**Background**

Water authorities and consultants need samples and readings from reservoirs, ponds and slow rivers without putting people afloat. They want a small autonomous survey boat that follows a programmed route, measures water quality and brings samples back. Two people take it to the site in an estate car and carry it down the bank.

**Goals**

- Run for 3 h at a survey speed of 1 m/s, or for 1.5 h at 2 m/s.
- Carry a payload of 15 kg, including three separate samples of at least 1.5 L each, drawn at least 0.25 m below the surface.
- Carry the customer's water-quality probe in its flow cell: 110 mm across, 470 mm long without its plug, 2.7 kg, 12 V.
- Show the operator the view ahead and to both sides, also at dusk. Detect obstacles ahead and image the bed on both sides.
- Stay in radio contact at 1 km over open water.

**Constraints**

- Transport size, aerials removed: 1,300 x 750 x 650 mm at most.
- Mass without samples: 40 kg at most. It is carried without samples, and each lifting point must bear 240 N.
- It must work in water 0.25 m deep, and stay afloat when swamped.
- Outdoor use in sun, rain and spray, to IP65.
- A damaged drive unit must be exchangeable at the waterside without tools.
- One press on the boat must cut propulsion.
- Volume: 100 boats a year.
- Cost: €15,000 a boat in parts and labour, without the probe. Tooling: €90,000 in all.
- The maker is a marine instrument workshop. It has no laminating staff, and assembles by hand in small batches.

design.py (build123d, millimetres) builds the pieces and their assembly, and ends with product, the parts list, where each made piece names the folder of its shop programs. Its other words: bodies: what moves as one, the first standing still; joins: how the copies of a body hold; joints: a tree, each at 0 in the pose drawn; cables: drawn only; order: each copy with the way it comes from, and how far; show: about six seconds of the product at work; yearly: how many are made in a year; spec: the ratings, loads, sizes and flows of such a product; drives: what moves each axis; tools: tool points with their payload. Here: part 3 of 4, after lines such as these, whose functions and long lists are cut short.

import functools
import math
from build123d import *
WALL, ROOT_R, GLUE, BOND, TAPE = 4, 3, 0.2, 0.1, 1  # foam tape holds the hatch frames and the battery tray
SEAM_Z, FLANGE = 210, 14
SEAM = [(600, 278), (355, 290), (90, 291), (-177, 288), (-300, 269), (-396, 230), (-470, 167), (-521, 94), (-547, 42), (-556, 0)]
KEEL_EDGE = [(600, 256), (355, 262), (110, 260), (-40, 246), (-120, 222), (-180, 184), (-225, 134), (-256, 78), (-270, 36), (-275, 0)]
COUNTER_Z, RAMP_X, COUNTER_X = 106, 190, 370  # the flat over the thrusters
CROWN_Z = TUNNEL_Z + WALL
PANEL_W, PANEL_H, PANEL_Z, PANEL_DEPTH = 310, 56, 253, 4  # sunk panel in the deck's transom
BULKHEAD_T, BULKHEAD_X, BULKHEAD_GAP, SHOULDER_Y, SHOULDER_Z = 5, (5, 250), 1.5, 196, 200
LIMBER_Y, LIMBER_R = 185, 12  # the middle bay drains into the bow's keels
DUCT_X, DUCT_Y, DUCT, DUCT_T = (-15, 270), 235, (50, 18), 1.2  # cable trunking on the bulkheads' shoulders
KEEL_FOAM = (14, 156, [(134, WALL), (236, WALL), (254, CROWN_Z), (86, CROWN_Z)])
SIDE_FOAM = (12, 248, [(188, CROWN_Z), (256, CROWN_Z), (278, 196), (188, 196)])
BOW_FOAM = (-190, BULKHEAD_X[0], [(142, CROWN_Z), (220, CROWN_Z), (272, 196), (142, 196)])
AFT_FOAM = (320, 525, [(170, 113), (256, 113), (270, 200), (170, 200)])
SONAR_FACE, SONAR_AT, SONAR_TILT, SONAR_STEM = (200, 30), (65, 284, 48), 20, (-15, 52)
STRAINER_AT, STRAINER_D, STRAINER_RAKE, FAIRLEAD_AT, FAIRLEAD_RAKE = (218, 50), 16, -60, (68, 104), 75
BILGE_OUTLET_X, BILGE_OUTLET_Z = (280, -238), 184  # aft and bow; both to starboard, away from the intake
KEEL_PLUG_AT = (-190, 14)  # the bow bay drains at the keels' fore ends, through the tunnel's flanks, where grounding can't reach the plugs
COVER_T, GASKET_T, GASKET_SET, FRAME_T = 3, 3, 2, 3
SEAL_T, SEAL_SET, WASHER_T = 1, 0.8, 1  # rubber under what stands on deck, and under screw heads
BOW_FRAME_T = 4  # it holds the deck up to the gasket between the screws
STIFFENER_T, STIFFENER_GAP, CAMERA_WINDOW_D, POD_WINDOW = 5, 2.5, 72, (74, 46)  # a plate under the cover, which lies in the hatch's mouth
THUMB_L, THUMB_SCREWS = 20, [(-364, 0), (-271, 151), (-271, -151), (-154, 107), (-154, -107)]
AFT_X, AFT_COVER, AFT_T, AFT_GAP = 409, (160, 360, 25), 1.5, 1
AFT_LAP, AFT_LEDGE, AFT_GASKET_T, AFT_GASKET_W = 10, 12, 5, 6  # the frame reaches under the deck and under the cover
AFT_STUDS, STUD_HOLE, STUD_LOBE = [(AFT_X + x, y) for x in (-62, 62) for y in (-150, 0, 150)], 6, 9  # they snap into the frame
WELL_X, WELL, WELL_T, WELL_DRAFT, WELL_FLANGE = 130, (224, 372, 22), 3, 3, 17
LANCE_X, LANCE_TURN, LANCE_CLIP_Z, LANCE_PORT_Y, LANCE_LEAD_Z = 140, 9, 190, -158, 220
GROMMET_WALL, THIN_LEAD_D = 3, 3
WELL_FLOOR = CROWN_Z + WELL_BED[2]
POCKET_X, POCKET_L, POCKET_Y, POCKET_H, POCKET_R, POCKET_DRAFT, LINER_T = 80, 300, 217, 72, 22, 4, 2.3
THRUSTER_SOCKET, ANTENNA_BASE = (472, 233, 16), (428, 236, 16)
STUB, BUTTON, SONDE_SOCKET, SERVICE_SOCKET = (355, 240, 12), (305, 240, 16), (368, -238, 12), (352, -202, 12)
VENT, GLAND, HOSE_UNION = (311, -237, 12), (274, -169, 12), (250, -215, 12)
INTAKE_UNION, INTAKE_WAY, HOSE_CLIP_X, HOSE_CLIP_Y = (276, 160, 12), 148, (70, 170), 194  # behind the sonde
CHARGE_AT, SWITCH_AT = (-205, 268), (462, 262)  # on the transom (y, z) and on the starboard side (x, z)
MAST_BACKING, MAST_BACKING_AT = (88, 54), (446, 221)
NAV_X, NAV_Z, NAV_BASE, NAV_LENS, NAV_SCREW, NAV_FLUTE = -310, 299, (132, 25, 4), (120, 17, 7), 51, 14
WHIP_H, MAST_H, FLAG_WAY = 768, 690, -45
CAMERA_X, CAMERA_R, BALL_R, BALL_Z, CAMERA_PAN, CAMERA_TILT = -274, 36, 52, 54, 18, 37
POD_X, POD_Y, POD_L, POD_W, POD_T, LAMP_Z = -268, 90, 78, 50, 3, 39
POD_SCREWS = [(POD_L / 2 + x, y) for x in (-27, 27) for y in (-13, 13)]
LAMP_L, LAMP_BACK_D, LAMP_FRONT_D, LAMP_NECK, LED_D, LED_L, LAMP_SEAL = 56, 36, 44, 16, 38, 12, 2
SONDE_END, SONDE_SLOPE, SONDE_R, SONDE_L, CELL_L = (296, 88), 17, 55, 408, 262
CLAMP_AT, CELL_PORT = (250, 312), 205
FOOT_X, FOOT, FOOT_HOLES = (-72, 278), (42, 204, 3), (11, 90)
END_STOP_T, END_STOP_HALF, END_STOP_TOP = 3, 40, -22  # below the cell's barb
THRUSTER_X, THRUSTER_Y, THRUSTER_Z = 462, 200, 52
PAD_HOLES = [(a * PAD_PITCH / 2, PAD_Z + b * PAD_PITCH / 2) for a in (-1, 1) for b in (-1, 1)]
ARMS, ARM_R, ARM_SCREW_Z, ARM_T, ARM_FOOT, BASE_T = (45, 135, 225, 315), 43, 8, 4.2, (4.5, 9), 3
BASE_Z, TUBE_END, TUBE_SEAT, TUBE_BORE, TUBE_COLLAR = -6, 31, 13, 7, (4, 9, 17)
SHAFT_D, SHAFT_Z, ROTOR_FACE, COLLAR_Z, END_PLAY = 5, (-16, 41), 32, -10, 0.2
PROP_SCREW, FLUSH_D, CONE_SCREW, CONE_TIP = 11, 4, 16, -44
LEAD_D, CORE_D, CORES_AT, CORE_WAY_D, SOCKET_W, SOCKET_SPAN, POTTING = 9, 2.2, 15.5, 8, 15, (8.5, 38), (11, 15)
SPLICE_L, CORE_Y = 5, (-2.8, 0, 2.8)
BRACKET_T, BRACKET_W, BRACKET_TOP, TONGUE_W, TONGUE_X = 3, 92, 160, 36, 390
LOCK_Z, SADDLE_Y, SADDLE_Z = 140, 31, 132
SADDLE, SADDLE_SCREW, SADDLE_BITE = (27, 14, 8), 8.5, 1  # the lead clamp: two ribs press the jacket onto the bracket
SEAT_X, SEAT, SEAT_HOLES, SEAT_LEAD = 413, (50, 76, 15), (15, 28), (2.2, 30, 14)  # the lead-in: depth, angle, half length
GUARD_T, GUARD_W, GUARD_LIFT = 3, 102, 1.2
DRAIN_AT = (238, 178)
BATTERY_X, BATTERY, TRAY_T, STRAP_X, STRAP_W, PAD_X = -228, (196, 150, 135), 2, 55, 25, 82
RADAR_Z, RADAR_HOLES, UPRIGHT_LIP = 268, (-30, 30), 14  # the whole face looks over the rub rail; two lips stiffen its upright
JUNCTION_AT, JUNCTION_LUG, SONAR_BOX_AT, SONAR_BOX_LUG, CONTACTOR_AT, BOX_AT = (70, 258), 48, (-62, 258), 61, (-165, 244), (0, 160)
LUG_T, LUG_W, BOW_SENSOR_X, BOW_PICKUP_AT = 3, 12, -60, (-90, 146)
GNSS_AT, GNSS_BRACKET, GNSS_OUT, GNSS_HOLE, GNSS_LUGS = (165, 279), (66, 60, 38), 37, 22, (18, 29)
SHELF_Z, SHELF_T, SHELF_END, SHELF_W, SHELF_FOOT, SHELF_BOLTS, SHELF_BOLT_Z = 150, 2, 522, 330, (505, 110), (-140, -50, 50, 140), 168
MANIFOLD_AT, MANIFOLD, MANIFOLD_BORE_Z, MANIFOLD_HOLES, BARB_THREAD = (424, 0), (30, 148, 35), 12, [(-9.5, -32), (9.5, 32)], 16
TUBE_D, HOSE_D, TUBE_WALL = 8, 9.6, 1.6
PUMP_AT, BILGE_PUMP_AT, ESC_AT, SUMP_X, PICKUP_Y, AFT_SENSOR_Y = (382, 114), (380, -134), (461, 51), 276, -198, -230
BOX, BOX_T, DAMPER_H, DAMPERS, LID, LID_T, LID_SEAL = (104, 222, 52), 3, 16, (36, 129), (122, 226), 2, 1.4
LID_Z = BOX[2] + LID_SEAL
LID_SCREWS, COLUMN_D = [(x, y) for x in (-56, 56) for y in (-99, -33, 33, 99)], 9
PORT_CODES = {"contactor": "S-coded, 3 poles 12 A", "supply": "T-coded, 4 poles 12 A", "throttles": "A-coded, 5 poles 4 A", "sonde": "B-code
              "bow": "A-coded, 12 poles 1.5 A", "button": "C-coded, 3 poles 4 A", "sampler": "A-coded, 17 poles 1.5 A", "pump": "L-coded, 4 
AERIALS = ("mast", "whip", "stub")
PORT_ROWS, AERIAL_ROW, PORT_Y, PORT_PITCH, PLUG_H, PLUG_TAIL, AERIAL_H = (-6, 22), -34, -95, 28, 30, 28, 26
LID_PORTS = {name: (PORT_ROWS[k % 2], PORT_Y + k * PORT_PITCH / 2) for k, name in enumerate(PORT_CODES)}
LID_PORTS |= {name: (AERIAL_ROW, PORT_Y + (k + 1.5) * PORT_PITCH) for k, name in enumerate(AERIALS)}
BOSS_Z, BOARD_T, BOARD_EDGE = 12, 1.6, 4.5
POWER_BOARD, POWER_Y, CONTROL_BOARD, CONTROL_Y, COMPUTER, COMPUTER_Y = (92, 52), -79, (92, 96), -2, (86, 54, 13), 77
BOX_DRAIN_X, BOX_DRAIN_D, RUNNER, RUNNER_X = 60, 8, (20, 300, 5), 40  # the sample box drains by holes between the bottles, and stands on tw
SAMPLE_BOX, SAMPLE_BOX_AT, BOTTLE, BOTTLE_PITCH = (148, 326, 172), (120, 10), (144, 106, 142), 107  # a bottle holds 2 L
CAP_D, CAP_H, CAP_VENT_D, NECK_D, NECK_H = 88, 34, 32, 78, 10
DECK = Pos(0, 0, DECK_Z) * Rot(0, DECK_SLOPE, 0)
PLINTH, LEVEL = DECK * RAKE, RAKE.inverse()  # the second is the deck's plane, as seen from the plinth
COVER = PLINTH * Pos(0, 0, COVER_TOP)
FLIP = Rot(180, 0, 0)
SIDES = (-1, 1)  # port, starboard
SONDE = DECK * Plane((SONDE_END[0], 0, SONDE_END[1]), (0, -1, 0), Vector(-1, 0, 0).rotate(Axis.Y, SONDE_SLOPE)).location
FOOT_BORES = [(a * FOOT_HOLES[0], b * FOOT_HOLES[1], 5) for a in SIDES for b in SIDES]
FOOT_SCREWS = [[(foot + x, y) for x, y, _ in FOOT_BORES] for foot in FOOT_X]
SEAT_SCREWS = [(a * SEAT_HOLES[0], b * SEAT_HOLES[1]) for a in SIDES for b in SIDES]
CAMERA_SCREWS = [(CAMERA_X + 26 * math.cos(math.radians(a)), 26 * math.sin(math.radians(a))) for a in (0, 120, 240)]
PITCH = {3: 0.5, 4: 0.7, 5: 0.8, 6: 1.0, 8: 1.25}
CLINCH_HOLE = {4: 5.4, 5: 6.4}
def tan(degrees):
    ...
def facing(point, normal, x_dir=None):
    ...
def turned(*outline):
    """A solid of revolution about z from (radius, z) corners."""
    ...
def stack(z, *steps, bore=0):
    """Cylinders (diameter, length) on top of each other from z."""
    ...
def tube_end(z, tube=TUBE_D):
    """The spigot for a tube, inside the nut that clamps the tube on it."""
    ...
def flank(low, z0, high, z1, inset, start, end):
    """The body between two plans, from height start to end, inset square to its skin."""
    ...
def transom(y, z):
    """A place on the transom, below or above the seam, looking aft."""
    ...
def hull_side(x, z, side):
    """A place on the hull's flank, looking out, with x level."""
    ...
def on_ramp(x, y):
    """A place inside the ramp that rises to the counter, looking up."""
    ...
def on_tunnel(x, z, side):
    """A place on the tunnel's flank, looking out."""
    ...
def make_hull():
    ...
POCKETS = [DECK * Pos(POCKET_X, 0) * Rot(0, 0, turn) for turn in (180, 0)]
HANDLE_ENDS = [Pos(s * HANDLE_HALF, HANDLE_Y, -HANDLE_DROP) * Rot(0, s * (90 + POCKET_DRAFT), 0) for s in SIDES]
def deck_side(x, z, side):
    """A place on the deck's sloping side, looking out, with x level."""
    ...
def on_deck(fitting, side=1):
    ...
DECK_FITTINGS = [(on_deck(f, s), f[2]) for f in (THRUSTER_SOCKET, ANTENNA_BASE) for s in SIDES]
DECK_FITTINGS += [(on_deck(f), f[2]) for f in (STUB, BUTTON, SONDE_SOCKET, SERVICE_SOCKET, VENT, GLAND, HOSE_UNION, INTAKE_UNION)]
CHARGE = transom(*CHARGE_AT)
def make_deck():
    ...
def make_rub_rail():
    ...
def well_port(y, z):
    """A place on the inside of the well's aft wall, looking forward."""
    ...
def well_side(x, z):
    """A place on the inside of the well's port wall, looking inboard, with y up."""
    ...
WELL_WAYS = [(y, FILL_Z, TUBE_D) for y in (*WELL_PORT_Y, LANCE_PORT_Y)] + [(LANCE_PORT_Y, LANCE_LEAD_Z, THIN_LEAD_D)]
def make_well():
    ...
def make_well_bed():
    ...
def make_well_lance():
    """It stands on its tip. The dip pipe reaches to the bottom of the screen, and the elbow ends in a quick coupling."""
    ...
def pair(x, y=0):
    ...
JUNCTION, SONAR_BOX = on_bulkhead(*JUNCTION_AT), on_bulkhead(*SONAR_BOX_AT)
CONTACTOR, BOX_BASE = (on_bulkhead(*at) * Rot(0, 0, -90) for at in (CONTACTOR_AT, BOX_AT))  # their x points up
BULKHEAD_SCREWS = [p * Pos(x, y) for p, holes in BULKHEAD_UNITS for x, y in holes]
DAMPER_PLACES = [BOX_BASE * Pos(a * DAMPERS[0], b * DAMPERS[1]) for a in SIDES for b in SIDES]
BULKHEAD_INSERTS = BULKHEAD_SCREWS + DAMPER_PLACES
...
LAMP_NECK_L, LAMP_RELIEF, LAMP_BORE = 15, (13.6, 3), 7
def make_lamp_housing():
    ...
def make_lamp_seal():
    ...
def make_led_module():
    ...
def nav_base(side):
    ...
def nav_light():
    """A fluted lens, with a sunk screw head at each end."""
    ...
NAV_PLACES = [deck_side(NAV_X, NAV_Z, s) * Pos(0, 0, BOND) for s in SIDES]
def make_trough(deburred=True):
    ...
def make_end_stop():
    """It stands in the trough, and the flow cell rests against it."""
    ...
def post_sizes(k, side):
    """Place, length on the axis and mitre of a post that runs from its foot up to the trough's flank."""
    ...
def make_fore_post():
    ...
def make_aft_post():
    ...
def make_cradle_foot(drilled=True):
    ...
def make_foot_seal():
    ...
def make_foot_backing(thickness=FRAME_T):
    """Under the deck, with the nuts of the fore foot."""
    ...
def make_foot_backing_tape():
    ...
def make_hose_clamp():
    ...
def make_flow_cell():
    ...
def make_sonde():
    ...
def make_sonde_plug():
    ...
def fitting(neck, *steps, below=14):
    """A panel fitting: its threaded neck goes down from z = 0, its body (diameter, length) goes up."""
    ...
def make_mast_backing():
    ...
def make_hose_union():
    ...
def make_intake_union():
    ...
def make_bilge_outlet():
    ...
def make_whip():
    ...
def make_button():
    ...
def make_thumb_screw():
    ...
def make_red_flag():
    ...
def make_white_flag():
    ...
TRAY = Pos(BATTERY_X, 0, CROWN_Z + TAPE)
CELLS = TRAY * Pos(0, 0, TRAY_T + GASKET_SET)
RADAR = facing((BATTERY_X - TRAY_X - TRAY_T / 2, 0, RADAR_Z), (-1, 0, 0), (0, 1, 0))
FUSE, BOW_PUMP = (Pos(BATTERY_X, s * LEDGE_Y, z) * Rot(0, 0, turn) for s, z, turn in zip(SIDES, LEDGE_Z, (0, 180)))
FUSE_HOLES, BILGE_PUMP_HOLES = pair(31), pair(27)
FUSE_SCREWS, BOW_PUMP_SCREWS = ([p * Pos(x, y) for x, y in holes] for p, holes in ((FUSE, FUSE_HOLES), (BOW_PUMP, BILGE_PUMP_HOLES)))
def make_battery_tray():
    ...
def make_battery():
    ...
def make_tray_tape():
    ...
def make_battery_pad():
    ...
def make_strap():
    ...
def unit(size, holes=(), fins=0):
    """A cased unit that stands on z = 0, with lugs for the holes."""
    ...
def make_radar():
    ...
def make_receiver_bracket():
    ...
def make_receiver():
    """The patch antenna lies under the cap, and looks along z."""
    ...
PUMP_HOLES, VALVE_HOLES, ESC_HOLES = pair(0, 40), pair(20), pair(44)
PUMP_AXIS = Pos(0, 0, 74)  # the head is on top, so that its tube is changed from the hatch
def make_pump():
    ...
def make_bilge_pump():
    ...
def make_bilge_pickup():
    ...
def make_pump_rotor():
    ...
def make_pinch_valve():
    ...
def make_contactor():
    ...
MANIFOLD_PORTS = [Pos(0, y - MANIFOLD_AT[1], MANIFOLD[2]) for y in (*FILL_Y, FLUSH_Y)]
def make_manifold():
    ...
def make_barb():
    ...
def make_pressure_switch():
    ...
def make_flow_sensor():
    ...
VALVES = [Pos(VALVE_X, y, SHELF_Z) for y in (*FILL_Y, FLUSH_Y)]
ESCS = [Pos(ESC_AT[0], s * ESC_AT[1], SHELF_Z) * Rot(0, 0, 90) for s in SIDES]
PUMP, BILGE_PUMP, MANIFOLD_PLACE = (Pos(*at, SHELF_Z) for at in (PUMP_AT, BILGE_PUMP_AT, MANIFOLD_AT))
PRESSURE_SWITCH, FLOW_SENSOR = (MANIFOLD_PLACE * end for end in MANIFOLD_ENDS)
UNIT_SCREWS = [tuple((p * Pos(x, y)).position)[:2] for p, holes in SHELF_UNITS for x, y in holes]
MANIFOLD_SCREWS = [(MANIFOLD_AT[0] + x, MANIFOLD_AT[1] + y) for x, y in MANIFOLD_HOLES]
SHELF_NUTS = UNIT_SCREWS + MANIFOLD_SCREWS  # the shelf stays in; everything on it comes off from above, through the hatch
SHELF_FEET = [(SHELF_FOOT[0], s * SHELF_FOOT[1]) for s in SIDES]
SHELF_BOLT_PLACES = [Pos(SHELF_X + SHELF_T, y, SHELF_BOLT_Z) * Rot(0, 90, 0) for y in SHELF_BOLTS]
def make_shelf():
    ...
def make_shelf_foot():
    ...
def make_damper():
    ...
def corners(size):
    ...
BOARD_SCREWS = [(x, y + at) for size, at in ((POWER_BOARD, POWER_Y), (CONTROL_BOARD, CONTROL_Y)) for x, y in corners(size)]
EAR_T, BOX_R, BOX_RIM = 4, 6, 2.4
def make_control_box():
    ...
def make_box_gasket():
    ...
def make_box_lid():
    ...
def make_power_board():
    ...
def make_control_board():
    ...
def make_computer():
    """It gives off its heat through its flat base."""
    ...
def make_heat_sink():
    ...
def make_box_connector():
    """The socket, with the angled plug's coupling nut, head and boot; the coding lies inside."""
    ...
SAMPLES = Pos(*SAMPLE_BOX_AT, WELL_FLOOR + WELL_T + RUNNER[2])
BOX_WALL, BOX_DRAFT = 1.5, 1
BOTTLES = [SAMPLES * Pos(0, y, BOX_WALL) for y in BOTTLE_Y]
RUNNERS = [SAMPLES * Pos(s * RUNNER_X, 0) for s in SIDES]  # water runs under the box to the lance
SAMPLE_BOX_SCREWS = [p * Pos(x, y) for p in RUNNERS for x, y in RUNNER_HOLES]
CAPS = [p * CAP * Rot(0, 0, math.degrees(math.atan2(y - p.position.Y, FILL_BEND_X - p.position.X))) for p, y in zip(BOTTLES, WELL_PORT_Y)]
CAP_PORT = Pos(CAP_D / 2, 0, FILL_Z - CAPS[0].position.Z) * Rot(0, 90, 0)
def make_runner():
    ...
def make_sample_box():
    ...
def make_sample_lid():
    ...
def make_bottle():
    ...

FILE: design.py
def make_bottle_cap():
    """A fluted cap with a vent in its sunk top; the filling port with its quick coupling lies in its side, under the box's lid."""
    r, neck, vent = CAP_D / 2, NECK_D / 2, CAP_VENT_D / 2
    with BuildPart() as cap:
        add(turned((neck, 1), (r, 1), (r, CAP_H - 1), (r - 1, CAP_H), (r - 4, CAP_H), (r - 5, CAP_H - 3), (vent + 1, CAP_H - 3), (vent, CAP_H + 2), (0, CAP_H + 2),
                   (0, CAP_H), (vent - 2, CAP_H), (vent - 1, CAP_H - 5), (r - 3, CAP_H - 5), (r - 3, NECK_H + 2), (neck - 2, NECK_H + 2), (neck - 2, NECK_H), (neck, NECK_H)))
        with PolarLocations(r + 0.6, 24, 7.5):
            Cylinder(1.5, 2 * CAP_H, mode=Mode.SUBTRACT)
        add(CAP_PORT * stack(-2, (8, 4), (13, 16), (5.2, 10)))
        add([CAP_PORT * stack(-4, (3.6, 33)), stack(CAP_H - 1, (3, 4))], mode=Mode.SUBTRACT)
    return cap.part


def make_grommet(d=TUBE_D):
    """Drawn free outside, 1 over its hole, and as stretched on the tube or lead inside."""
    hole = d / 2 + GROMMET_WALL
    return turned((d / 2, -7), (hole - 0.5, -7), (hole + 0.5, -5), (hole + 0.5, 0), (hole + 2, 0), (hole + 2, 2), (d / 2, 2))


def make_strainer():
    with BuildPart() as strainer:
        add(stack(0, (STRAINER_D, 70)))
        add([FLIP * s for s in tube_end(0, HOSE_D)])
        add(stack(-12, (4.5, 50), (STRAINER_D - 2, 30)), mode=Mode.SUBTRACT)
        with Locations((0, 0, 54)), PolarLocations(STRAINER_D / 2, 12):
            Box(4, 0.8, 24, mode=Mode.SUBTRACT)
    return strainer.part


def transducer(side):
    """Its face runs parallel to the keels, and its fairing fits the hull's flank."""
    to_stem = hull_side(*SONAR_STEM, side).inverse()
    face = facing((SONAR_AT[0], side * SONAR_AT[1], SONAR_AT[2]), (0, side, -tan(SONAR_TILT)), (1, 0, 0))
    with BuildPart() as body:
        with BuildSketch(Plane(to_stem * face)):
            SlotOverall(*SONAR_FACE)
        extrude(amount=-45, taper=-10)
        add(to_stem * flank(KEEL_EDGE, 0, SEAM, SEAM_Z, -GLUE, 0, SEAM_Z), mode=Mode.SUBTRACT)
        add(stack(-16, (16, 20)))
    return body.part


# ================= Standard parts =================
@functools.cache
def button_screw(d, length):
    head, height = {3: (5.7, 1.65), 4: (7.6, 2.2), 5: (9.5, 2.75), 6: (10.5, 3.3)}[d]
    with BuildPart() as screw:
        add(turned((0, -length), (d / 2, -length), (d / 2, 0), (head / 2, 0), (head / 2, 0.2 * height), (0.41 * head, 0.65 * height), (0.26 * head, height), (0, height)))
        with BuildSketch(Plane.XY.offset(height)):
            RegularPolygon(0.32 * d, 6, major_radius=False)
        extrude(amount=-0.6 * height, mode=Mode.SUBTRACT)
    return screw.part


def countersunk_screw():
    return turned((0, -8), (1.5, -8), (1.5, -1.86), (3.36, 0), (0, 0))


def tapping_screw(length):
    return turned((0, -length), (0.3, -length), (1.45, 2.3 - length), (1.45, 0), (2.75, 0), (2.75, 1.4), (1.8, 2.4), (0, 2.4))


@functools.cache
def thin_nut(d):
    with BuildPart() as nut:
        with BuildSketch():
            RegularPolygon(0.75 * d, 6, major_radius=False)
            Circle(d / 2, mode=Mode.SUBTRACT)
        extrude(amount=d / 2)
    return nut.part


def clinch_nut(d):
    return stack(-0.9, (CLINCH_HOLE[d], 0.9), ({4: 7.9, 5: 8.7}[d], 2), bore=d)


def insert(d, length):
    return stack(-length, (d + 1, length), bore=d)


def make_gland():
    with BuildPart() as gland:
        add(turned((0, -8), (6, -8), (6, 5.5), (8.4, 5.5), (8.4, 16), (6, 22), (0, 22)))
        with BuildSketch():
            RegularPolygon(7.5, 6, major_radius=False)
        extrude(amount=3.5)
        Cylinder(2, 50, mode=Mode.SUBTRACT)
    return gland.part


# ================= Places =================
THRUSTERS = [facing((THRUSTER_X, s * THRUSTER_Y, THRUSTER_Z), (1, 0, 0), (0, 1, 0)) for s in SIDES]
MOTORS = [p * Rot(0, 0, angle) for p, angle in zip(THRUSTERS, ARMS)]  # the lead leaves upward and inboard
COLLARS = [p * Pos(0, 0, COLLAR_Z - END_PLAY) * Rot(0, 0, -90) for p in THRUSTERS]
SEATS = [Pos(SEAT_X, s * THRUSTER_Y, COUNTER_Z) for s in SIDES]
LOCKS = [transom(s * THRUSTER_Y, LOCK_Z) for s in SIDES]
SADDLES = [transom(s * (THRUSTER_Y - SADDLE_Y), SADDLE_Z) * Pos(0, 0, BRACKET_T) for s in SIDES]
DRAINS = [transom(s * DRAIN_AT[0], DRAIN_AT[1]) for s in SIDES] + [on_tunnel(*KEEL_PLUG_AT, s) for s in SIDES]
HANDLE_BOLTS = [p * end * Pos(0, 0, LINER_T + WALL) for p in POCKETS for end in HANDLE_ENDS]
LAMPS = [p * LAMP for p in PODS]
FEET = [DECK * Pos(x, 0, SEAL_SET) for x in FOOT_X]
MAST, WHIP = (on_deck(ANTENNA_BASE, s) for s in SIDES)
MAST_BACKINGS = [on_deck(MAST_BACKING_AT, -1) * Pos(0, 0, -WALL) * FLIP, on_deck(MAST_BACKING_AT) * Pos(0, 0, -WALL - FRAME_T)]
FOOT_WASHERS = [p * Pos(x, y, FOOT[2]) for p in FEET for x, y, _ in FOOT_BORES]
BOW_FRAME = PLINTH * Pos(0, 0, -WALL - TAPE - BOW_FRAME_T)
AFT_FRAME, FOOT_BACKING = (p * Pos(0, 0, -WALL - TAPE - FRAME_T) for p in (DECK, DECK * Pos(FOOT_X[0], 0)))
CONTROL = BOX_BASE * Pos(0, 0, DAMPER_H)
BOX_LID = CONTROL * Pos(0, 0, LID_Z + LID_T)
PORTS = {name: BOX_LID * Pos(x, y) for name, (x, y) in LID_PORTS.items()}
COMPUTER_PLACE = CONTROL * Pos(0, COMPUTER_Y, LID_Z) * FLIP
GNSS_SHELF = Pos(BULKHEAD_X[0], *GNSS_AT)
GNSS, COMPASS = GNSS_SHELF * Pos(-GNSS_OUT, 0), GNSS_SHELF * Pos(-GNSS_OUT, 0, -LUG_T) * FLIP
LEAK_SENSORS = [Pos(BOW_SENSOR_X, s * LIMBER_Y, WALL) for s in SIDES] + [on_ramp(SUMP_X, AFT_SENSOR_Y)]
PICKUPS = [on_ramp(SUMP_X, PICKUP_Y)] + [Pos(BOW_PICKUP_AT[0], s * BOW_PICKUP_AT[1], WALL) for s in SIDES]
LANCE_CLIP = well_side(LANCE_X, LANCE_CLIP_Z)
LANCE = well_side(LANCE_X, WELL_FLOOR + WELL_T + 0.6) * Pos(0, 0, clip_height(STRAINER_D)) * Rot(-90, 0, 0) * Rot(0, 0, 180 + LANCE_TURN)
TRANSDUCERS = [hull_side(*SONAR_STEM, s) for s in SIDES]
BILGE_OUTLETS = [hull_side(x, BILGE_OUTLET_Z, 1) for x in BILGE_OUTLET_X]
SONDE_PLUG = SONDE * Pos(0, 0, SONDE_L + 60)
INTAKE = on_deck(INTAKE_UNION) * Rot(0, 0, INTAKE_WAY)
HOSE_CLIPS = [DECK * Pos(x, HOSE_CLIP_Y, BOND) * Rot(0, 0, 90) for x in HOSE_CLIP_X]
FAIRLEAD = hull_side(*FAIRLEAD_AT, -1) * Rot(0, 0, FAIRLEAD_RAKE) * Pos(0, 0, BOND)
STRAINER_CLIP = hull_side(*STRAINER_AT, -1) * Rot(0, 0, STRAINER_RAKE) * Pos(0, 0, BOND)
STRAINER = STRAINER_CLIP * Pos(0, 14, clip_height(STRAINER_D)) * Rot(90, 0, 0)  # parked as deep as the keels can guard it
UNDER = Pos(0, 0, -WALL) * FLIP * Rot(0, 0, 30)


def at(place, x=0, y=0, z=0):
    return [round(v, 2) for v in (place * Pos(x, y, z)).position]


def way(place, x=0, y=0, z=1):
    return [round(v, 5) for v in (place * Pos(x, y, z)).position - place.position]


if __name__ == "__main__":
    SWITCH = deck_side(*SWITCH_AT, 1)
    SMALL_FITTINGS = [p for p, d in DECK_FITTINGS if d == 12] + [p * Pos(0, 0, -BOND) for p in (SWITCH, *DRAINS, *BILGE_OUTLETS)]
    nozzle, stator_base, nose_cone, bracket, guard = make_nozzle(), make_stator_base(), make_nose_cone(), make_thruster_bracket(), make_weed_guard()
    bottle, cap, pod, valve, barb = make_bottle(), make_bottle_cap(), make_lamp_pod(), make_pinch_valve(), make_barb()
    assembly = Compound(children=[
        Location() * make_hull(),  # Hull-1
        Location() * make_deck(),  # Deck-1

        Pos(0, 0, SEAM_Z) * make_rub_rail(),  # Rub rail-1
        Location() * make_well(),  # Well-1
        Plane.YZ.offset(BULKHEAD_X[0]).location * make_fore_bulkhead(),  # Fore bulkhead-1
        Plane.YZ.offset(BULKHEAD_X[1]).location * make_aft_bulkhead(),  # Aft bulkhead-1
        Pos(WELL_X, 0, CROWN_Z) * make_well_bed(),  # Well bed-1
        *[Pos(DUCT_X[0], s * DUCT_Y, SHOULDER_Z + DUCT[1] / 2) * make_cable_duct() for s in SIDES],  # Cable duct
        *[p * make_buoyancy_block() for p in foam_places(*KEEL_FOAM)],  # Buoyancy block
        *[p * make_side_buoyancy_block() for p in foam_places(*SIDE_FOAM)],  # Side buoyancy block
        *[p * make_bow_buoyancy_block() for p in foam_places(*BOW_FOAM)],  # Bow buoyancy block
        *[p * make_aft_buoyancy_block() for p in foam_places(*AFT_FOAM)],  # Aft buoyancy block
        transom(0, PANEL_Z) * Pos(0, 0, -PANEL_DEPTH) * make_name_plate(),  # Name plate-1
        *[p * fitting(12, (18, 3), (9, 3), below=12) for p in DRAINS],  # Drain plug
        # Covers
        BOW_FRAME * make_bow_hatch_frame(),  # Bow hatch frame-1
        AFT_FRAME * make_aft_hatch_frame(),  # Aft hatch frame-1
        BOW_FRAME * Pos(0, 0, BOW_FRAME_T) * make_bow_frame_tape(),  # Bow frame tape-1
        AFT_FRAME * Pos(0, 0, FRAME_T) * make_aft_frame_tape(),  # Aft frame tape-1
        *[BOW_FRAME * Pos(x, y) * FLIP * clinch_nut(5) for x, y in THUMB_SCREWS],  # Clinch nut M5
        FOOT_BACKING * make_foot_backing(),  # Foot backing-1
        FOOT_BACKING * Pos(0, 0, FRAME_T) * make_foot_backing_tape(),  # Foot backing tape-1
        *[AFT_FRAME * Pos(x, y) * FLIP * clinch_nut(4) for foot in FOOT_SCREWS for x, y in foot],  # Clinch nut M4
        PLINTH * make_bow_gasket(),  # Bow gasket-1
        *[PLINTH * Pos(x, y) * make_gasket_stop() for x, y in THUMB_SCREWS],  # Bow gasket stop
        PLINTH * make_bow_cover(),  # Bow cover-1
        COVER * Pos(0, 0, -COVER_T - TAPE) * make_stiffener_tape(),  # Stiffener tape-1
        COVER * Pos(0, 0, -COVER_T - TAPE - STIFFENER_T) * make_cover_stiffener(),  # Cover stiffener-1
        *[COVER * Pos(x, y) * Rot(0, 0, 20) * make_thumb_screw() for x, y in THUMB_SCREWS],  # Thumb screw
        DECK * Pos(0, 0, -AFT_T) * make_aft_cover(),  # Aft cover-1
        DECK * Pos(0, 0, -AFT_T - AFT_GASKET_T) * make_aft_gasket(),  # Aft gasket-1
        *[DECK * Pos(x, y, -AFT_T) * FLIP * make_snap_stud() for x, y in AFT_STUDS],  # Snap stud
        # Handles
        *[p * make_pocket_liner() for p in POCKETS],  # Pocket liner
        *[p * HANDLE * make_handle_bar() for p in POCKETS],  # Handle bar
        *[p * HANDLE * make_handle_grip() for p in POCKETS],  # Handle grip
        *[p * make_handle_backing() for p in HANDLE_BOLTS],  # Handle backing
        *[p * Pos(0, 0, FRAME_T) * button_screw(6, 20) for p in HANDLE_BOLTS],  # Handle bolt
        # Thruster seats
        *[p * make_thruster_seat() for p in SEATS],  # Thruster seat
        *[p * Pos(0, 0, WALL) * make_seat_backing() for p in SEATS],  # Seat backing
        *[p * Pos(x, y, WALL + FRAME_T) * button_screw(5, 16) for p in SEATS for x, y in SEAT_SCREWS],  # Seat screw
        *[Pos(0, s * THRUSTER_Y) * guard for s in SIDES],  # Weed guard
        *[p * Pos(0, s * SEAT_HOLES[1], -SEAT[2] - GUARD_T) * FLIP * button_screw(4, 12) for p in SEATS for s in SIDES],  # Guard screw with thread lock
        *[p * make_lock_boss() for p in LOCKS],  # Lock boss
        # Thrusters
        *[p * nozzle for p in THRUSTERS],  # Nozzle
        *[p * pad_place(x, z) * insert(3, 5) for p in THRUSTERS for x, z in PAD_HOLES],  # Pad insert
        *[p * stator_base for p in MOTORS],  # Stator base
        *[p * LEAD_SOCKET * make_lead_potting() for p in MOTORS],  # Lead potting
        *[p * LEAD_SOCKET * Pos(0, y) * stack(-POTTING[1], (CORE_D, SPLICE_L), bore=1.8) for p in MOTORS for y in CORE_Y],  # Lead splice
        *[p * arm_place(a, nozzle_skin(ARM_SCREW_Z - 2)) * tapping_screw(9.5) for p in THRUSTERS for a in ARMS],  # Arm screw
        *[p * make_bearing_tube() for p in THRUSTERS],  # Bearing tube
        *[p * end * make_bush() for p in THRUSTERS for end in (Pos(0, 0, BASE_Z) * FLIP, Pos(0, 0, TUBE_END))],  # Shaft bush
        *[p * make_stator() for p in THRUSTERS],  # Thruster stator
        *[p * make_magnet_ring() for p in THRUSTERS],  # Thruster rotor
        *[p * make_rotor_hub() for p in THRUSTERS],  # Rotor hub
        *[p * make_shaft() for p in THRUSTERS],  # Shaft
        *[p * make_collar() for p in COLLARS],  # Shaft collar
        *[p * COLLAR_SCREW * stack(-3, (3, 3)) for p in COLLARS],  # Collar set screw with thread lock
        THRUSTERS[0] * make_port_propeller(),  # Port propeller-1
        THRUSTERS[1] * make_starboard_propeller(),  # Starboard propeller-1
        *[p * Pos(s * PROP_SCREW, 0, SHAFT_Z[1] + 3) * button_screw(3, 8) for p in THRUSTERS for s in SIDES],  # Propeller screw with thread lock
        *[p * nose_cone for p in MOTORS],  # Nose cone
        *[p * Pos(0, s * CONE_SCREW, BASE_Z - 3) * FLIP * tapping_screw(9.5) for p in MOTORS for s in SIDES],  # Cone screw
        *[Pos(0, s * THRUSTER_Y) * bracket for s in SIDES],  # Thruster bracket
        *[Pos(x, s * THRUSTER_Y + y, COUNTER_Z) * countersunk_screw() for s in SIDES for x, y in BRACKET_SCREWS],  # Pad screw with thread lock
        *[p * make_lead_clamp() for p in SADDLES],  # Lead clamp
        *[p * Pos(s * SADDLE_SCREW, 0) * FLIP * insert(3, 5) for p in SADDLES for s in SIDES],  # Clamp insert
        *[p * Pos(s * SADDLE_SCREW, 0, -BRACKET_T) * FLIP * countersunk_screw() for p in SADDLES for s in SIDES],  # Clamp screw with thread lock
        *[p * Pos(0, 0, BRACKET_T) * Rot(0, 0, 15) * make_wing_screw() for p in LOCKS],  # Wing screw
        # Camera and lamps
        COVER * make_camera_seal(),  # Camera seal-1
        CAMERA * make_camera_base(),  # Camera base-1
        CAMERA * make_pan_stator(),  # Camera pan stator-1
        CAMERA * make_pan_rotor(),  # Camera pan rotor-1
        BALL * make_camera_ball(),  # Camera ball-1
        BALL * LOOK * make_camera_window(),  # Camera window-1
        BALL * LOOK * Rot(90, 0, 0) * Pos(0, 0, 10.1) * make_tilt_motor(),  # Camera tilt motor-1
        BALL * LOOK * make_lens_block(),  # Camera lens block-1
        *[COVER * Pos(x, y, -COVER_T) * FLIP * button_screw(3, 10) for x, y in CAMERA_SCREWS],  # Camera screw
        *[p * make_pod_seal() for p in PODS],  # Pod seal
        *[p * pod for p in PODS],  # Lamp pod
        *[p * Pos(x, y) * FLIP * insert(3, 5) for p in PODS for x, y in POD_SCREWS],  # Pod insert
        *[p * Pos(x, y, -COVER_T) * FLIP * button_screw(3, 8) for p in PODS for x, y in POD_SCREWS],  # Pod screw
        *[p * Pos(POD_L / 2, 0) * make_gland() for p in PODS],  # Pod gland
        *[p * Pos(POD_L / 2, 0, -COVER_T) * FLIP * thin_nut(12) for p in PODS],  # Gland nut
        *[p * make_lamp_seal() for p in LAMPS],  # Lamp seal
        *[p * Pos(0, 0, LAMP_SEAL - 0.3) * make_lamp_housing() for p in LAMPS],  # Lamp housing
        *[p * Pos(0, 0, LAMP_SEAL - 0.3 + LAMP_L - LED_L) * make_led_module() for p in LAMPS],  # Lamp module
        *[p * Pos(0, 0, -POD_T) * FLIP * thin_nut(16) for p in LAMPS],  # Lamp nut
        NAV_PLACES[0] * nav_base(-1),  # Port light base-1
        NAV_PLACES[1] * nav_base(1),  # Starboard light base-1
        NAV_PLACES[0] * Pos(0, 0, NAV_BASE[2]) * nav_light(),  # Port light-1
        NAV_PLACES[1] * Pos(0, 0, NAV_BASE[2]) * nav_light(),  # Starboard light-1
        # Sonde and cradle
        *[p * Pos(0, 0, -SEAL_SET) * make_foot_seal() for p in FEET],  # Foot seal
        *[p * make_cradle_foot() for p in FEET],  # Cradle foot
        *[post_sizes(0, s)[0] * make_fore_post() for s in SIDES],  # Fore post
        *[post_sizes(1, s)[0] * make_aft_post() for s in SIDES],  # Aft post
        SONDE * make_trough(),  # Trough-1
        SONDE * Pos(0, 0, -END_STOP_T) * make_end_stop(),  # End stop-1
        *[p * stack(0, (9, WASHER_T), bore=4.1) for p in FOOT_WASHERS],  # Sealing washer
        *[p * Pos(0, 0, WASHER_T) * button_screw(4, 16) for p in FOOT_WASHERS],  # Foot screw
        SONDE * make_flow_cell(),  # Flow cell-1
        SONDE * make_sonde(),  # Sonde-1
        SONDE_PLUG * make_sonde_plug(),  # Sonde connector-1
        *[SONDE * Pos(0, 0, z) * make_hose_clamp() for z in CLAMP_AT],  # Hose clamp
        # Deck fittings
        *[on_deck(THRUSTER_SOCKET, s) * fitting(16, (29, 5), (21, 9), below=20) for s in SIDES],  # Thruster socket
        *[on_deck(THRUSTER_SOCKET, s) * stack(14, (26, 10), (23, 30)) for s in SIDES],  # Thruster plug
        *[on_deck(THRUSTER_SOCKET, s) * stack(54, (24, 12), (18, 6)) for s in SIDES],  # Plug nut
        WHIP * fitting(16, (28, 62), (16, 6), below=16),  # Whip base-1
        WHIP * stack(68, (24, 8), (18, 52), (10, 8)),  # Whip ferrule-1
        WHIP * Pos(0, 0, 136) * make_whip(),  # Whip-1
        WHIP * Rot(0, 0, FLAG_WAY) * make_red_flag(),  # Red flag-1
        MAST * fitting(16, (28, 6), (20, 34), (24, 85), (26, 8), (24, 17), below=16),  # Mast base-1
        MAST * stack(150, (22, MAST_H - 150)),  # Mast-1
        MAST * Rot(0, 0, FLAG_WAY) * make_white_flag(),  # White flag-1
        on_deck(STUB) * fitting(12, (24, 26), (14, 66)),  # Stub antenna-1
        on_deck(BUTTON) * make_button(),  # Stop button-1
        on_deck(SONDE_SOCKET) * fitting(12, (30, 6), (24, 16)),  # Sonde socket-1
        on_deck(SONDE_SOCKET) * stack(22, (21, 22), (17, 12), (10, 8)),  # Sonde plug-1
        on_deck(SERVICE_SOCKET) * fitting(12, (19, 4), (16, 8)),  # Service socket-1
        on_deck(VENT) * fitting(12, (22, 5), (17, 4)),  # Breather vent-1
        on_deck(GLAND) * make_gland(),  # Deck gland-1
        on_deck(HOSE_UNION) * make_hose_union(),  # Hose union-1
        INTAKE * make_intake_union(),  # Intake union-1
        *[p * clip(HOSE_D) for p in (*HOSE_CLIPS, FAIRLEAD)],  # Hose clip
        CHARGE * fitting(16, (21, 4), (18, 12)),  # Charging socket-1
        SWITCH * fitting(12, (21, 4), (18, 12)),  # Power switch-1
        *[p * UNDER * thin_nut(12) for p in SMALL_FITTINGS],  # Deck nut M12
        *[p * make_mast_backing() for p in MAST_BACKINGS],  # Mast backing
        *[p * Pos(0, 0, -WALL - FRAME_T) * FLIP * thin_nut(16) for p, _ in DECK_FITTINGS[:4]],  # Deck nut M16
        *[p * Pos(0, 0, -WALL) * FLIP * thin_nut(16) for p in (on_deck(BUTTON), CHARGE, *(t * Pos(0, 0, -BOND) for t in TRANSDUCERS))],  # Deck nut M16
        *[p * clip(STRAINER_D, STRAINER_D - 2) for p in (STRAINER_CLIP, LANCE_CLIP)],  # Strainer clip
        STRAINER * make_strainer(),  # Intake strainer-1
        # Bow bay
        TRAY * make_battery_tray(),  # Battery tray-1
        TRAY * Pos(0, 0, -TAPE) * make_tray_tape(),  # Tray tape-1
        *[TRAY * Pos(x, 0, TRAY_T) * make_battery_pad() for x in (-PAD_X, 0, PAD_X)],  # Battery pad
        CELLS * make_battery(),  # Battery-1
        *[TRAY * Pos(s * STRAP_X, 0, TRAY_T) * make_strap() for s in SIDES],  # Battery strap
        RADAR * make_radar(),  # Obstacle radar-1
        *[RADAR * Pos(y, 0, -TRAY_T) * FLIP * button_screw(3, 8) for y in RADAR_HOLES],  # Radar screw
        FUSE * unit((50, 40, 26), FUSE_HOLES),  # Fuse block-1
        *[p * Pos(0, 0, -TRAY_T) * FLIP * clinch_nut(4) for p in FUSE_SCREWS],  # Fuse nut
        *[p * Pos(0, 0, LUG_T) * button_screw(4, 8) for p in FUSE_SCREWS],  # Fuse screw with thread lock
        CONTACTOR * make_contactor(),  # Drive contactor-1
        JUNCTION * unit((84, 60, 34), pair(JUNCTION_LUG)),  # Bow junction box-1
        SONAR_BOX * unit((110, 56, 30), pair(SONAR_BOX_LUG), 7),  # Sonar processor-1
        *[p * insert(4, BULKHEAD_T) for p in BULKHEAD_INSERTS],  # Bulkhead insert
        *[p * Pos(0, 0, LUG_T) * button_screw(4, 8) for p in BULKHEAD_SCREWS],  # Bulkhead screw with nylon patch
        *[p * make_damper() for p in DAMPER_PLACES],  # Damper
        TRANSDUCERS[0] * transducer(-1),  # Port transducer-1
        TRANSDUCERS[1] * transducer(1),  # Starboard transducer-1
        GNSS_SHELF * make_receiver_bracket(),  # Receiver bracket-1
        GNSS * make_receiver(),  # Satellite receiver-1
        *[COMPASS * Pos(0, s * GNSS_HOLE) * button_screw(3, 8) for s in SIDES],  # Receiver screw
        COMPASS * unit((36, 36, 14)),  # Compass-1
        *[p * unit((32, 20, 10)) for p in LEAK_SENSORS],  # Leak sensor
        # Aft bay
        Location() * make_shelf(),  # Shelf-1
        *[Pos(x, y, SHELF_Z - SHELF_T) * make_shelf_foot() for x, y in SHELF_FEET],  # Shelf foot
        *[Pos(x, y, SHELF_Z) * button_screw(4, 8) for x, y in SHELF_FEET],  # Shelf screw with thread lock
        *[p * clinch_nut(4) for p in SHELF_BOLT_PLACES],  # Shelf nut
        *[Pos(x, y, SHELF_Z - SHELF_T) * FLIP * clinch_nut(4) for x, y in SHELF_NUTS],  # Unit nut
        *[p * Pos(0, 0, -SHELF_T - BULKHEAD_T) * FLIP * button_screw(4, 12) for p in SHELF_BOLT_PLACES],  # Shelf bolt
        *[p * unit((76, 40, 26), ESC_HOLES, fins=5) for p in ESCS],  # Speed controller
        PUMP * make_pump(),  # Sample pump-1
        PUMP * PUMP_AXIS * make_pump_rotor(),  # Pump rotor-1
        *[p * valve for p in VALVES],  # Pinch valve
        MANIFOLD_PLACE * make_manifold(),  # Manifold-1
        *[MANIFOLD_PLACE * p * barb for p in MANIFOLD_PORTS],  # Hose barb
        PRESSURE_SWITCH * make_pressure_switch(),  # Pressure switch-1
        FLOW_SENSOR * make_flow_sensor(),  # Flow sensor-1
        *[Pos(x, y, SHELF_Z + LUG_T) * button_screw(4, 8) for x, y in UNIT_SCREWS],  # Unit screw with thread lock
        *[Pos(x, y, SHELF_Z + MANIFOLD[2]) * button_screw(4, 40) for x, y in MANIFOLD_SCREWS],  # Manifold screw with thread lock
        # Bilge
        *[p * make_bilge_pump() for p in (BILGE_PUMP, BOW_PUMP)],  # Bilge pump
        *[p * Pos(0, 0, -TRAY_T) * FLIP * clinch_nut(4) for p in BOW_PUMP_SCREWS],  # Unit nut
        *[p * Pos(0, 0, LUG_T) * button_screw(4, 8) for p in BOW_PUMP_SCREWS],  # Unit screw with thread lock
        *[p * make_bilge_pickup() for p in PICKUPS],  # Bilge pick-up
        *[p * make_bilge_outlet() for p in BILGE_OUTLETS],  # Bilge outlet
        LANCE * make_well_lance(),  # Well lance-1
        # Control box
        CONTROL * make_control_box(),  # Control box-1
        *[p * Pos(0, 0, DAMPER_H + EAR_T) * button_screw(4, 10) for p in DAMPER_PLACES],  # Box screw with thread lock
        *[CONTROL * Pos(x, y, LID_Z) * insert(3, 5) for x, y in LID_SCREWS],  # Lid insert
        CONTROL * Pos(0, POWER_Y, BOSS_Z) * make_power_board(),  # Power board-1
        CONTROL * Pos(0, CONTROL_Y, BOSS_Z) * make_control_board(),  # Control board-1
        COMPUTER_PLACE * make_computer(),  # Navigation computer-1
        BOX_LID * Pos(0, COMPUTER_Y) * make_heat_sink(),  # Heat sink-1
        *[COMPUTER_PLACE * Pos(x, y, LUG_T) * button_screw(3, 10) for x, y in corners(COMPUTER)],  # Computer screw with thread lock
        *[CONTROL * Pos(x, y, BOSS_Z + BOARD_T) * tapping_screw(9.5) for x, y in BOARD_SCREWS],  # Board screw
        CONTROL * Pos(0, 0, BOX[2]) * make_box_gasket(),  # Box gasket-1
        CONTROL * Pos(0, 0, LID_Z) * make_box_lid(),  # Box lid-1
        *[BOX_LID * Pos(x, y) * button_screw(3, 8) for x, y in LID_SCREWS],  # Lid screw
        PORTS["contactor"] * make_box_connector(),  # Box connector for contactor-1
        PORTS["supply"] * make_box_connector(),  # Box connector for supply-1
        PORTS["throttles"] * make_box_connector(),  # Box connector for throttles-1
        PORTS["sonde"] * make_box_connector(),  # Box connector for sonde-1
        PORTS["network"] * make_box_connector(),  # Box connector for network-1
        PORTS["bow"] * make_box_connector(),  # Box connector for bow-1
        PORTS["button"] * make_box_connector(),  # Box connector for button-1
        PORTS["sampler"] * make_box_connector(),  # Box connector for sampler-1
        PORTS["pump"] * make_box_connector(),  # Box connector for pump-1
        PORTS["valves"] * make_box_connector(),  # Box connector for valves-1
        *[PORTS[name] * fitting(12, (17, 3), (14, 14), (8, AERIAL_H - 17), below=9) for name in AERIALS],  # Aerial connector
        *[p * Pos(0, 0, -LID_T) * FLIP * thin_nut(12) for p in PORTS.values()],  # Connector nut
        # Samples
        *[well_port(y, z) * make_grommet() for y, z, d in WELL_WAYS if d == TUBE_D],  # Tube grommet
        well_port(LANCE_PORT_Y, LANCE_LEAD_Z) * make_grommet(THIN_LEAD_D),  # Lead grommet-1
        *[p * Pos(0, 0, -RUNNER[2]) * make_runner() for p in RUNNERS],  # Runner
        *[p * insert(4, RUNNER[2]) for p in SAMPLE_BOX_SCREWS],  # Runner insert
        SAMPLES * make_sample_box(),  # Sample box-1
        *[p * Pos(0, 0, BOX_WALL) * button_screw(4, 6) for p in SAMPLE_BOX_SCREWS],  # Sample box screw with nylon patch
        SAMPLES * Pos(0, 0, SAMPLE_BOX[2]) * make_sample_lid(),  # Sample box lid-1
        *[p * bottle for p in BOTTLES],  # Sample bottle
        *[p * cap for p in CAPS],  # Bottle cap
    ])


# ================= The product =================
YELLOW, WHITE, BLACK, FOAM, STEEL = "#ffb800 plastic", "white plastic", "black plastic", "#dfe3e6 plastic", "stainless steel 316"
AX = (0, 0, 0)


def made(name, material, finish, **words):
    return {name: {"folder": name.lower().replace(" ", "_"), "material": material, "finish": finish, **words}}


def bought(name, what, finish, material, grams, *threads, **words):
    return {name: {"bought": what, "finish": finish, "material": material, "grams": grams, **({"threads": list(threads)} if threads else {}), **words}}


def standard(what, *names):
    return {name: {"bought": what, "material": STEEL, "finish": "stainless steel"} for name in names}


def thread(male, d, pitch, start, end):
    return {"male": male, "d": d, "pitch": pitch, "from": list(start), "to": list(end)}


def neck(d, length=14, pitch=1.5):
    return thread(True, d, pitch, AX, (0, 0, -length))


def blind(holes, depth=8):
    return [thread(False, 3, PITCH[3], (x, y, 0), (x, y, depth)) for x, y in holes]


def copies(name, first, last=None):
    return [f"{name}-{k}" for k in (range(1, first + 1) if last is None else range(first, last + 1))]


def put(names, side=(0, 0, 1), travel=40):
    return {"put": [names] if isinstance(names, str) else names, "from": list(side), "travel": travel}

def lead(d, finish, *corners, radius=None, end="hull"):
    """A cable along corners, each rounded; it ends on the body named."""
    points = [Vector(*p) for p in corners]
    ways = [(b - a).normalized() for a, b in zip(points, points[1:])]
    halves = [0, *(math.tan(math.radians(a.get_angle(b)) / 2) for a, b in zip(ways, ways[1:])), 0]
    room = [(b - a).length / max(p + q, 1e-6) for a, b, p, q in zip(points, points[1:], halves, halves[1:])]
    through = [(points[0], ways[0])]
    for k in range(1, len(ways)):
        cut = halves[k] * min(radius or 4.5 * d, room[k - 1], room[k])
        for point, heading in ((points[k] - ways[k - 1] * cut, ways[k - 1]), (points[k] + ways[k] * cut, ways[k])):
            if (point - through[-1][0]).length > 1.5:
                through.append((point, heading))
    through = [t for t in through if (t[0] - points[-1]).length > 1.5] + [(points[-1], ways[-1])]
    return {"d": d, "finish": finish, "through": [[end if k == len(through) - 1 else "hull", [round(v, 1) for v in p], [round(v, 3) for v in w]] for k, (p, w) in enumerate(through)]}


MOTOR = "frameless flooded outrunner brushless motor 3215, 24 V 250 W, 200 rpm/V, sensorless"
BALL_CAMERA = "pan-tilt ball camera 12 V 4 W IP66, gimbal motors with encoders"
PERISTALTIC = "peristaltic pump with 12 V 8 W gear motor, suppressed, 1.2 L/min"
SONDE_SET = "multi-parameter water quality sonde 12 V 1 W RS-485 with flow cell"
POWER_PLUG = "circular connector IP68, 3 poles 30 A, keyed"
SIGNAL_PLUG = "circular connector IP68, 4 poles 5 A, keyed"
WHIP_SET, MAST_SET = "whip antenna 433 MHz on N-type base", "glass-fibre antenna 2.4 GHz on N-type base"
BOTTLE_SET, BOX_SET = "wide-mouth sample bottle 2 L with vented filling cap and quick coupling", "carrier box 8 L for three sample bottles, push-on lid with holes for their caps"
TRANSDUCER_SET = "side-scan transducer 450 kHz, through-hull, with its fairing cut to the hull"
ALU, BAR = "aluminium 5052-H32", "aluminium 6061-T6"

PIECES = {
    **made("Hull", "ASA", YELLOW), **made("Deck", "ASA", YELLOW), **made("Well", "ASA", YELLOW), **made("Bow cover", "ASA", YELLOW),
    **made("Fore bulkhead", "ASA", "grey plastic"), **made("Aft bulkhead", "ASA", "grey plastic"), **made("Runner", "ASA", "grey plastic"),
    **made("Buoyancy block", "foam", FOAM), **made("Side buoyancy block", "foam", FOAM), **made("Bow buoyancy block", "foam", FOAM), **made("Aft buoyancy block", "foam", FOAM),
    **made("Aft cover", ALU, "white paint"), **made("Pocket liner", "ASA", WHITE), **made("Name plate", ALU, "#2c3138 paint"),
    **made("Bow hatch frame", ALU, "aluminium"), **made("Aft hatch frame", ALU, "aluminium"), **made("Cover stiffener", ALU, "aluminium"), **made("Stiffener tape", "foam", "grey plastic"),
    **made("Bow gasket", "foam", "black rubber"), **made("Aft gasket", "foam", "#d8d8d8 plastic"), **made("Box gasket", "foam", "black rubber"),
    **made("Bow frame tape", "foam", "grey plastic"), **made("Aft frame tape", "foam", "grey plastic"), **made("Tray tape", "foam", "grey plastic"),
    **made("Foot backing", ALU, "aluminium"), **made("Foot backing tape", "foam", "grey plastic"),
    **made("Handle bar", BAR, "black paint"), **made("Handle backing", ALU, "aluminium"), **made("Mast backing", ALU, "aluminium"),
    **made("Thruster seat", BAR, "aluminium"), **made("Seat backing", ALU, "aluminium"), **made("Weed guard", STEEL, "stainless steel"),
    **made("Lock boss", STEEL, "stainless steel", threads=[thread(False, 6, 1, AX, (0, 0, -LOCK_BOSS[2]))]), **made("Thruster bracket", ALU, "#ffb800 paint"),
    **made("Nozzle", "PBT-GF30", BLACK), **made("Stator base", "PBT-GF30", BLACK), **made("Nose cone", "PBT-GF30", BLACK), **made("Lead clamp", "PA12", BLACK),
    **made("Port propeller", "PBT-GF30", "#30343a plastic"), **made("Starboard propeller", "PBT-GF30", "#30343a plastic"),
    **made("Bearing tube", STEEL, "stainless steel"), **made("Shaft", STEEL, "stainless steel"), **made("Rotor hub", STEEL, "stainless steel"),
    **made("Lamp pod", "PA12", "#ffb800 paint"), **made("Lamp housing", BAR, "aluminium", threads=[thread(True, LAMP_NECK, 1.5, (0, 0, -LAMP_RELIEF[1]), (0, 0, -LAMP_NECK_L))]),
    **made("Lamp seal", "rubber EPDM", "black rubber"), **made("Pod seal", "foam", "black rubber"),  # the foam gaskets are closed-cell EPDM sponge
    **made("Camera seal", "rubber EPDM", "black rubber"), **made("Foot seal", "rubber EPDM", "black rubber"),
    **made("Cradle foot", STEEL, "stainless steel"), **made("Fore post", STEEL, "stainless steel"), **made("Aft post", STEEL, "stainless steel"), **made("Trough", STEEL, "stainless steel"),
    **made("End stop", STEEL, "stainless steel"),
    **made("Battery tray", ALU, "aluminium"), **made("Battery pad", "foam", "black rubber"), **made("Shelf", ALU, "aluminium"), **made("Shelf foot", BAR, "aluminium"), **made("Manifold", "acetal (POM)", WHITE),
    **made("Receiver bracket", ALU, "aluminium"), **made("Heat sink", "aluminium 6063-T6", "black anodised aluminium"),
    **made("Control box", "PBT-GF30", "light grey plastic"), **made("Box lid", ALU, "aluminium"), **made("Power board", "FR4", "green"), **made("Control board", "FR4", "green"),
    **bought("Rub rail", "EPDM rub rail profile 24 x 18, cut to length and joined", "black rubber", "rubber EPDM", 900),
    **bought("Handle grip", "foam rubber handle grip 16 x 24", "black rubber", "rubber EPDM", 35),
    **bought("Well bed", "polyurethane bedding compound, 0.1 L", "grey plastic", "TPU", 115), **bought("Cable duct", "cable trunking 50 x 18, cut to length", "light grey plastic", "PVC", 62),
    **bought("Drain plug", "drain plug M12 with O-ring", BLACK, "PA6", 3, neck(12, 12)),
    **bought("Thumb screw", "thumb screw M5x20, stainless, with sealing washer", WHITE, STEEL, 12, neck(5, THUMB_L, 0.8)),
    **bought("Bow gasket stop", "spacer ring 9 x 5.5 x 2.8", "aluminium", BAR, 0.3),
    **bought("Snap stud", "bond-on releasable snap stud for a 6 mm hole in 3 mm sheet, 3.5 high, holds 60 N", WHITE, "PA6", 0.5), **bought("Sealing washer", "bonded sealing washer M4, stainless with EPDM lip", "stainless steel", STEEL, 0.4),
    **bought("Wing screw", "wing screw DIN 316 M6x12 with locking patch", "stainless steel", STEEL, 14, neck(6, 12, 1)),
    **bought("Lead potting", "polyurethane potting resin, 1 mL", BLACK, "TPU", 1), "Lead splice": {"bought": "solder sleeve for 1.5 mm2", "finish": "copper", "material": "copper"},
    **bought("Hose clip", "adhesive hose clip 9.6 mm", WHITE, "PA6", 2),
    **bought("Strainer clip", "bond-on snap pipe clip 16 mm", WHITE, "ASA", 3),
    **bought("Shaft bush", "flanged plain bearing for use under water 5 x 7 x 5", "dark grey plastic", "PPS-GF40", 0.3),
    **bought("Shaft collar", "shaft collar DIN 705 5 x 10 x 6", "stainless steel", STEEL, 3, thread(False, 3, 0.5, (5, 0, 0), (2.5, 0, 0))),
    **bought("Thruster stator", MOTOR, "copper", "electrical steel M270-35A", 75), **bought("Thruster rotor", MOTOR, "dark grey paint", "stainless steel 430", 70),
    **bought("Camera base", BALL_CAMERA, WHITE, "ASA", 70, *blind([(x - CAMERA_X, y) for x, y in CAMERA_SCREWS], 7.5)),
    **bought("Camera pan stator", BALL_CAMERA, "copper", "copper", 25), **bought("Camera pan rotor", BALL_CAMERA, "dark grey paint", "stainless steel 430", 22),
    **bought("Camera ball", BALL_CAMERA, WHITE, "ASA", 110), **bought("Camera window", BALL_CAMERA, "#23232b plastic", "PC", 5),
    **bought("Camera tilt motor", BALL_CAMERA, "aluminium", "stainless steel 430", 4), **bought("Camera lens block", BALL_CAMERA, BLACK, "PC", 9),
    **bought("Lamp module", "sealed LED spot module 12 V 3 W, 38 mm", "#3a3436 plastic", "glass", 18),
    **bought("Port light", "LED navigation light, red, 12 V 0.5 W", "#d0283c plastic", "PC", 16),
    **bought("Starboard light", "LED navigation light, green, 12 V 0.5 W", "#4fd03c plastic", "PC", 16),
    **bought("Port light base", "moulded rubber pad, sold with its light", "black rubber", "rubber EPDM", 14),
    **bought("Starboard light base", "moulded rubber pad, sold with its light", "black rubber", "rubber EPDM", 14),
    **bought("Flow cell", SONDE_SET, "#26262a plastic", "acetal (POM)", 700), **bought("Sonde", SONDE_SET, BLACK, "acetal (POM)", 1900),
    **bought("Sonde connector", SONDE_SET, "stainless steel", STEEL, 60), **bought("Hose clamp", "worm-drive hose clamp 110-130", "stainless steel", STEEL, 35, flexible=True),
    **bought("Thruster socket", POWER_PLUG, "#2c3060 plastic", "PA6", 16, neck(16, 20)), **bought("Thruster plug", POWER_PLUG, BLACK, "PA6", 22),
    **bought("Plug nut", POWER_PLUG, "#5868c8 plastic", "PA6", 4),
    **bought("Whip base", WHIP_SET, BLACK, "PA6", 70, neck(16, 16)), **bought("Whip ferrule", WHIP_SET, "chrome", STEEL, 50), **bought("Whip", WHIP_SET, "black paint", STEEL, 70),
    **bought("Mast base", MAST_SET, "aluminium", BAR, 110, neck(16, 16)), **bought("Mast", MAST_SET, "#4a4a4e plastic", "PBT-GF30", 130),
    **bought("Red flag", "cloth flag 190 x 150 with sleeve", "#e23a3c fabric", "fabric", 5), **bought("White flag", "cloth flag 300 x 220 with sleeve", "#eceaf8 fabric", "fabric", 9),
    **bought("Stub antenna", "stub antenna 2.4 GHz on SMA bulkhead base", "black rubber", "TPE", 25, neck(12)),
    **bought("Stop button", "latching stop button IP67, 12 V 3 A", "#8f86a8 plastic", "PA6", 22, neck(16, 24)),
    **bought("Sonde socket", SIGNAL_PLUG, BLACK, "PA6", 10, neck(12)), **bought("Sonde plug", SIGNAL_PLUG, "#343058 plastic", "PA6", 12),
    **bought("Service socket", "capped service socket IP68, 4 poles", BLACK, "PA6", 8, neck(12)),
    **bought("Charging socket", "capped charging socket IP68, 2 poles 25 A", "#5868c8 plastic", "PA6", 16, neck(16)),
    **bought("Power switch", "latching push switch IP67 with boot, 36 V 2 A", "#5868c8 plastic", "PA6", 10, neck(12)),
    **bought("Breather vent", "membrane pressure vent M12", WHITE, "PA6", 4, neck(12)),
    **bought("Hose union", "bulkhead hose union M12 with clamping nut", "stainless steel", STEEL, 20, neck(12)),
    **bought("Intake union", "elbow bulkhead hose union M12 with clamping nuts", "stainless steel", STEEL, 38, neck(12)),
    **bought("Intake strainer", "stainless suction strainer with clamping nut, for 6.4 mm hose", "stainless steel", STEEL, 75),
    **bought("Battery", "lithium polymer battery 25.9 V 40 Ah in a hard case 196 x 150 x 135, with protection board, switch and thermistor", "#2c5aa0 plastic", "ABS", 7800),
    **bought("Battery strap", "webbing strap 25 mm with cam buckle", "black fabric", "fabric", 30),
    **bought("Obstacle radar", "obstacle radar 24 GHz 12 V 1.5 W, 30 m", BLACK, "PC", 120, *blind(pair(RADAR_HOLES[1]))),
    **bought("Bow junction box", "sealed junction box with Ethernet switch and 5 V converter, 12 V 1 W", "light grey plastic", "ABS", 130),
    **bought("Sonar processor", "side-scan sonar processor 12 V 4 W", "dark grey paint", BAR, 240),
    **bought("Port transducer", f"port {TRANSDUCER_SET}", BLACK, "PVC", 220, neck(16, 16)), **bought("Starboard transducer", f"starboard {TRANSDUCER_SET}", BLACK, "PVC", 220, neck(16, 16)),
    **bought("Satellite receiver", "GNSS receiver with patch antenna 5 V 0.5 W", WHITE, "ABS", 55, *blind(pair(0, GNSS_HOLE))), **bought("Compass", "compass and attitude sensor 5 V 0.1 W", BLACK, "ABS", 20),
    **bought("Leak sensor", "bilge leak sensor 5 V", "#2c5aa0 plastic", "ABS", 8),
    **bought("Speed controller", "potted reversing speed controller IP67, 50 V 30 A, sensorless, with inrush limiter", "#b02820 paint", BAR, 130),
    **bought("Drive contactor", "DC contactor 48 V 50 A, coil 12 V 2.4 W", BLACK, "PBT-GF30", 150),
    **bought("Fuse block", "covered fuse block 58 V with negative bus and fuses of 50 A, 20 A and 5 A", "#a02820 plastic", "PBT-GF30", 70),
    **bought("Sample pump", PERISTALTIC, "light grey plastic", "PA6-GF30", 400), **bought("Pump rotor", PERISTALTIC, "#2c5aa0 plastic", "acetal (POM)", 30),
    **bought("Pinch valve", "solenoid pinch valve 12 V 3 W, normally closed, for 8 mm tube", "aluminium", BAR, 150),
    **bought("Hose barb", "hose barb M8 with sealing face and clamping nut, for 8 x 4.8 tube", WHITE, "PP", 2, neck(8, BARB_THREAD, 1.25)),
    **bought("Pressure switch", "pressure switch M8 IP65, opens at 1 bar, 12 V 3 A", BLACK, "PA6-GF30", 22, neck(8, BARB_THREAD, 1.25)),
    **bought("Flow sensor", "flow sensor M8 with elbow, 0.1 to 3 L/min, 12 V 0.1 W, pulse output", BLACK, "acetal (POM)", 20, neck(8, BARB_THREAD, 1.25)),
    **bought("Bilge pump", "twin-head diaphragm pump 12 V 6 W, self-priming, 2 x 1.5 L/min, with check valves", BLACK, "PA6-GF30", 170),
    **bought("Bilge pick-up", "bond-on suction foot with clamping nut, for 8 x 4.8 tube", WHITE, "ABS", 4),
    **bought("Bilge outlet", "skin fitting M12 with O-ring and clamping nut, for 8 x 4.8 tube", BLACK, "acetal (POM)", 4, neck(12)),
    **bought("Well lance", "suction lance 16 x 190 with 0.8 mm screen, level switch 5 V that closes at 12 mm, and quick coupling for 8 x 4.8 tube", WHITE, "PP", 35),
    **bought("Damper", "rubber bobbin mount 16 x 16, M4 stud and M4 socket", "black rubber", "rubber NR", 9, neck(4, 6, 0.7), thread(False, 4, 0.7, (0, 0, DAMPER_H), (0, 0, DAMPER_H - 7))),
    **bought("Navigation computer", "conduction-cooled navigation computer with data, video and control radios 5 V 6 W", "dark grey paint", BAR, 110),
    **{piece: words for name, code in PORT_CODES.items()
       for piece, words in bought(f"Box connector for {name}", f"M12 panel socket with angled plug IP67, {code}", BLACK, "PA6", 18, neck(12, 9)).items()},
    **bought("Aerial connector", "coaxial panel socket with plug IP67, 50 ohm", "chrome", "brass C360", 16, neck(12, 9)),
    **bought("Tube grommet", "sealing grommet for a 14 mm hole, tight on 8 mm", "black rubber", "rubber EPDM", 1),
    **bought("Lead grommet", "sealing grommet for a 9 mm hole, tight on 3 mm", "black rubber", "rubber EPDM", 0.7),
    **bought("Sample box", BOX_SET, "clear", "PP", 280), **bought("Sample box lid", BOX_SET, "clear", "PP", 55),
    **bought("Sample bottle", BOTTLE_SET, "#e4d6da plastic", "HDPE", 100), **bought("Bottle cap", BOTTLE_SET, WHITE, "PP", 40),
    **standard("ISO7380 M3x8", "Propeller screw with thread lock", "Radar screw", "Lid screw", "Pod screw", "Receiver screw"),
    **standard("ISO7380 M3x10", "Camera screw", "Computer screw with thread lock"),
    **standard("ISO7380 M4x8", "Shelf screw with thread lock", "Unit screw with thread lock", "Fuse screw with thread lock", "Bulkhead screw with nylon patch"),
    **standard("ISO7380 M4x6", "Sample box screw with nylon patch"),
    **standard("ISO7380 M4x10", "Box screw with thread lock"), **standard("ISO7380 M4x40", "Manifold screw with thread lock"),
    **standard("ISO7380 M4x12", "Guard screw with thread lock", "Shelf bolt"), **standard("ISO7380 M4x16", "Foot screw"),
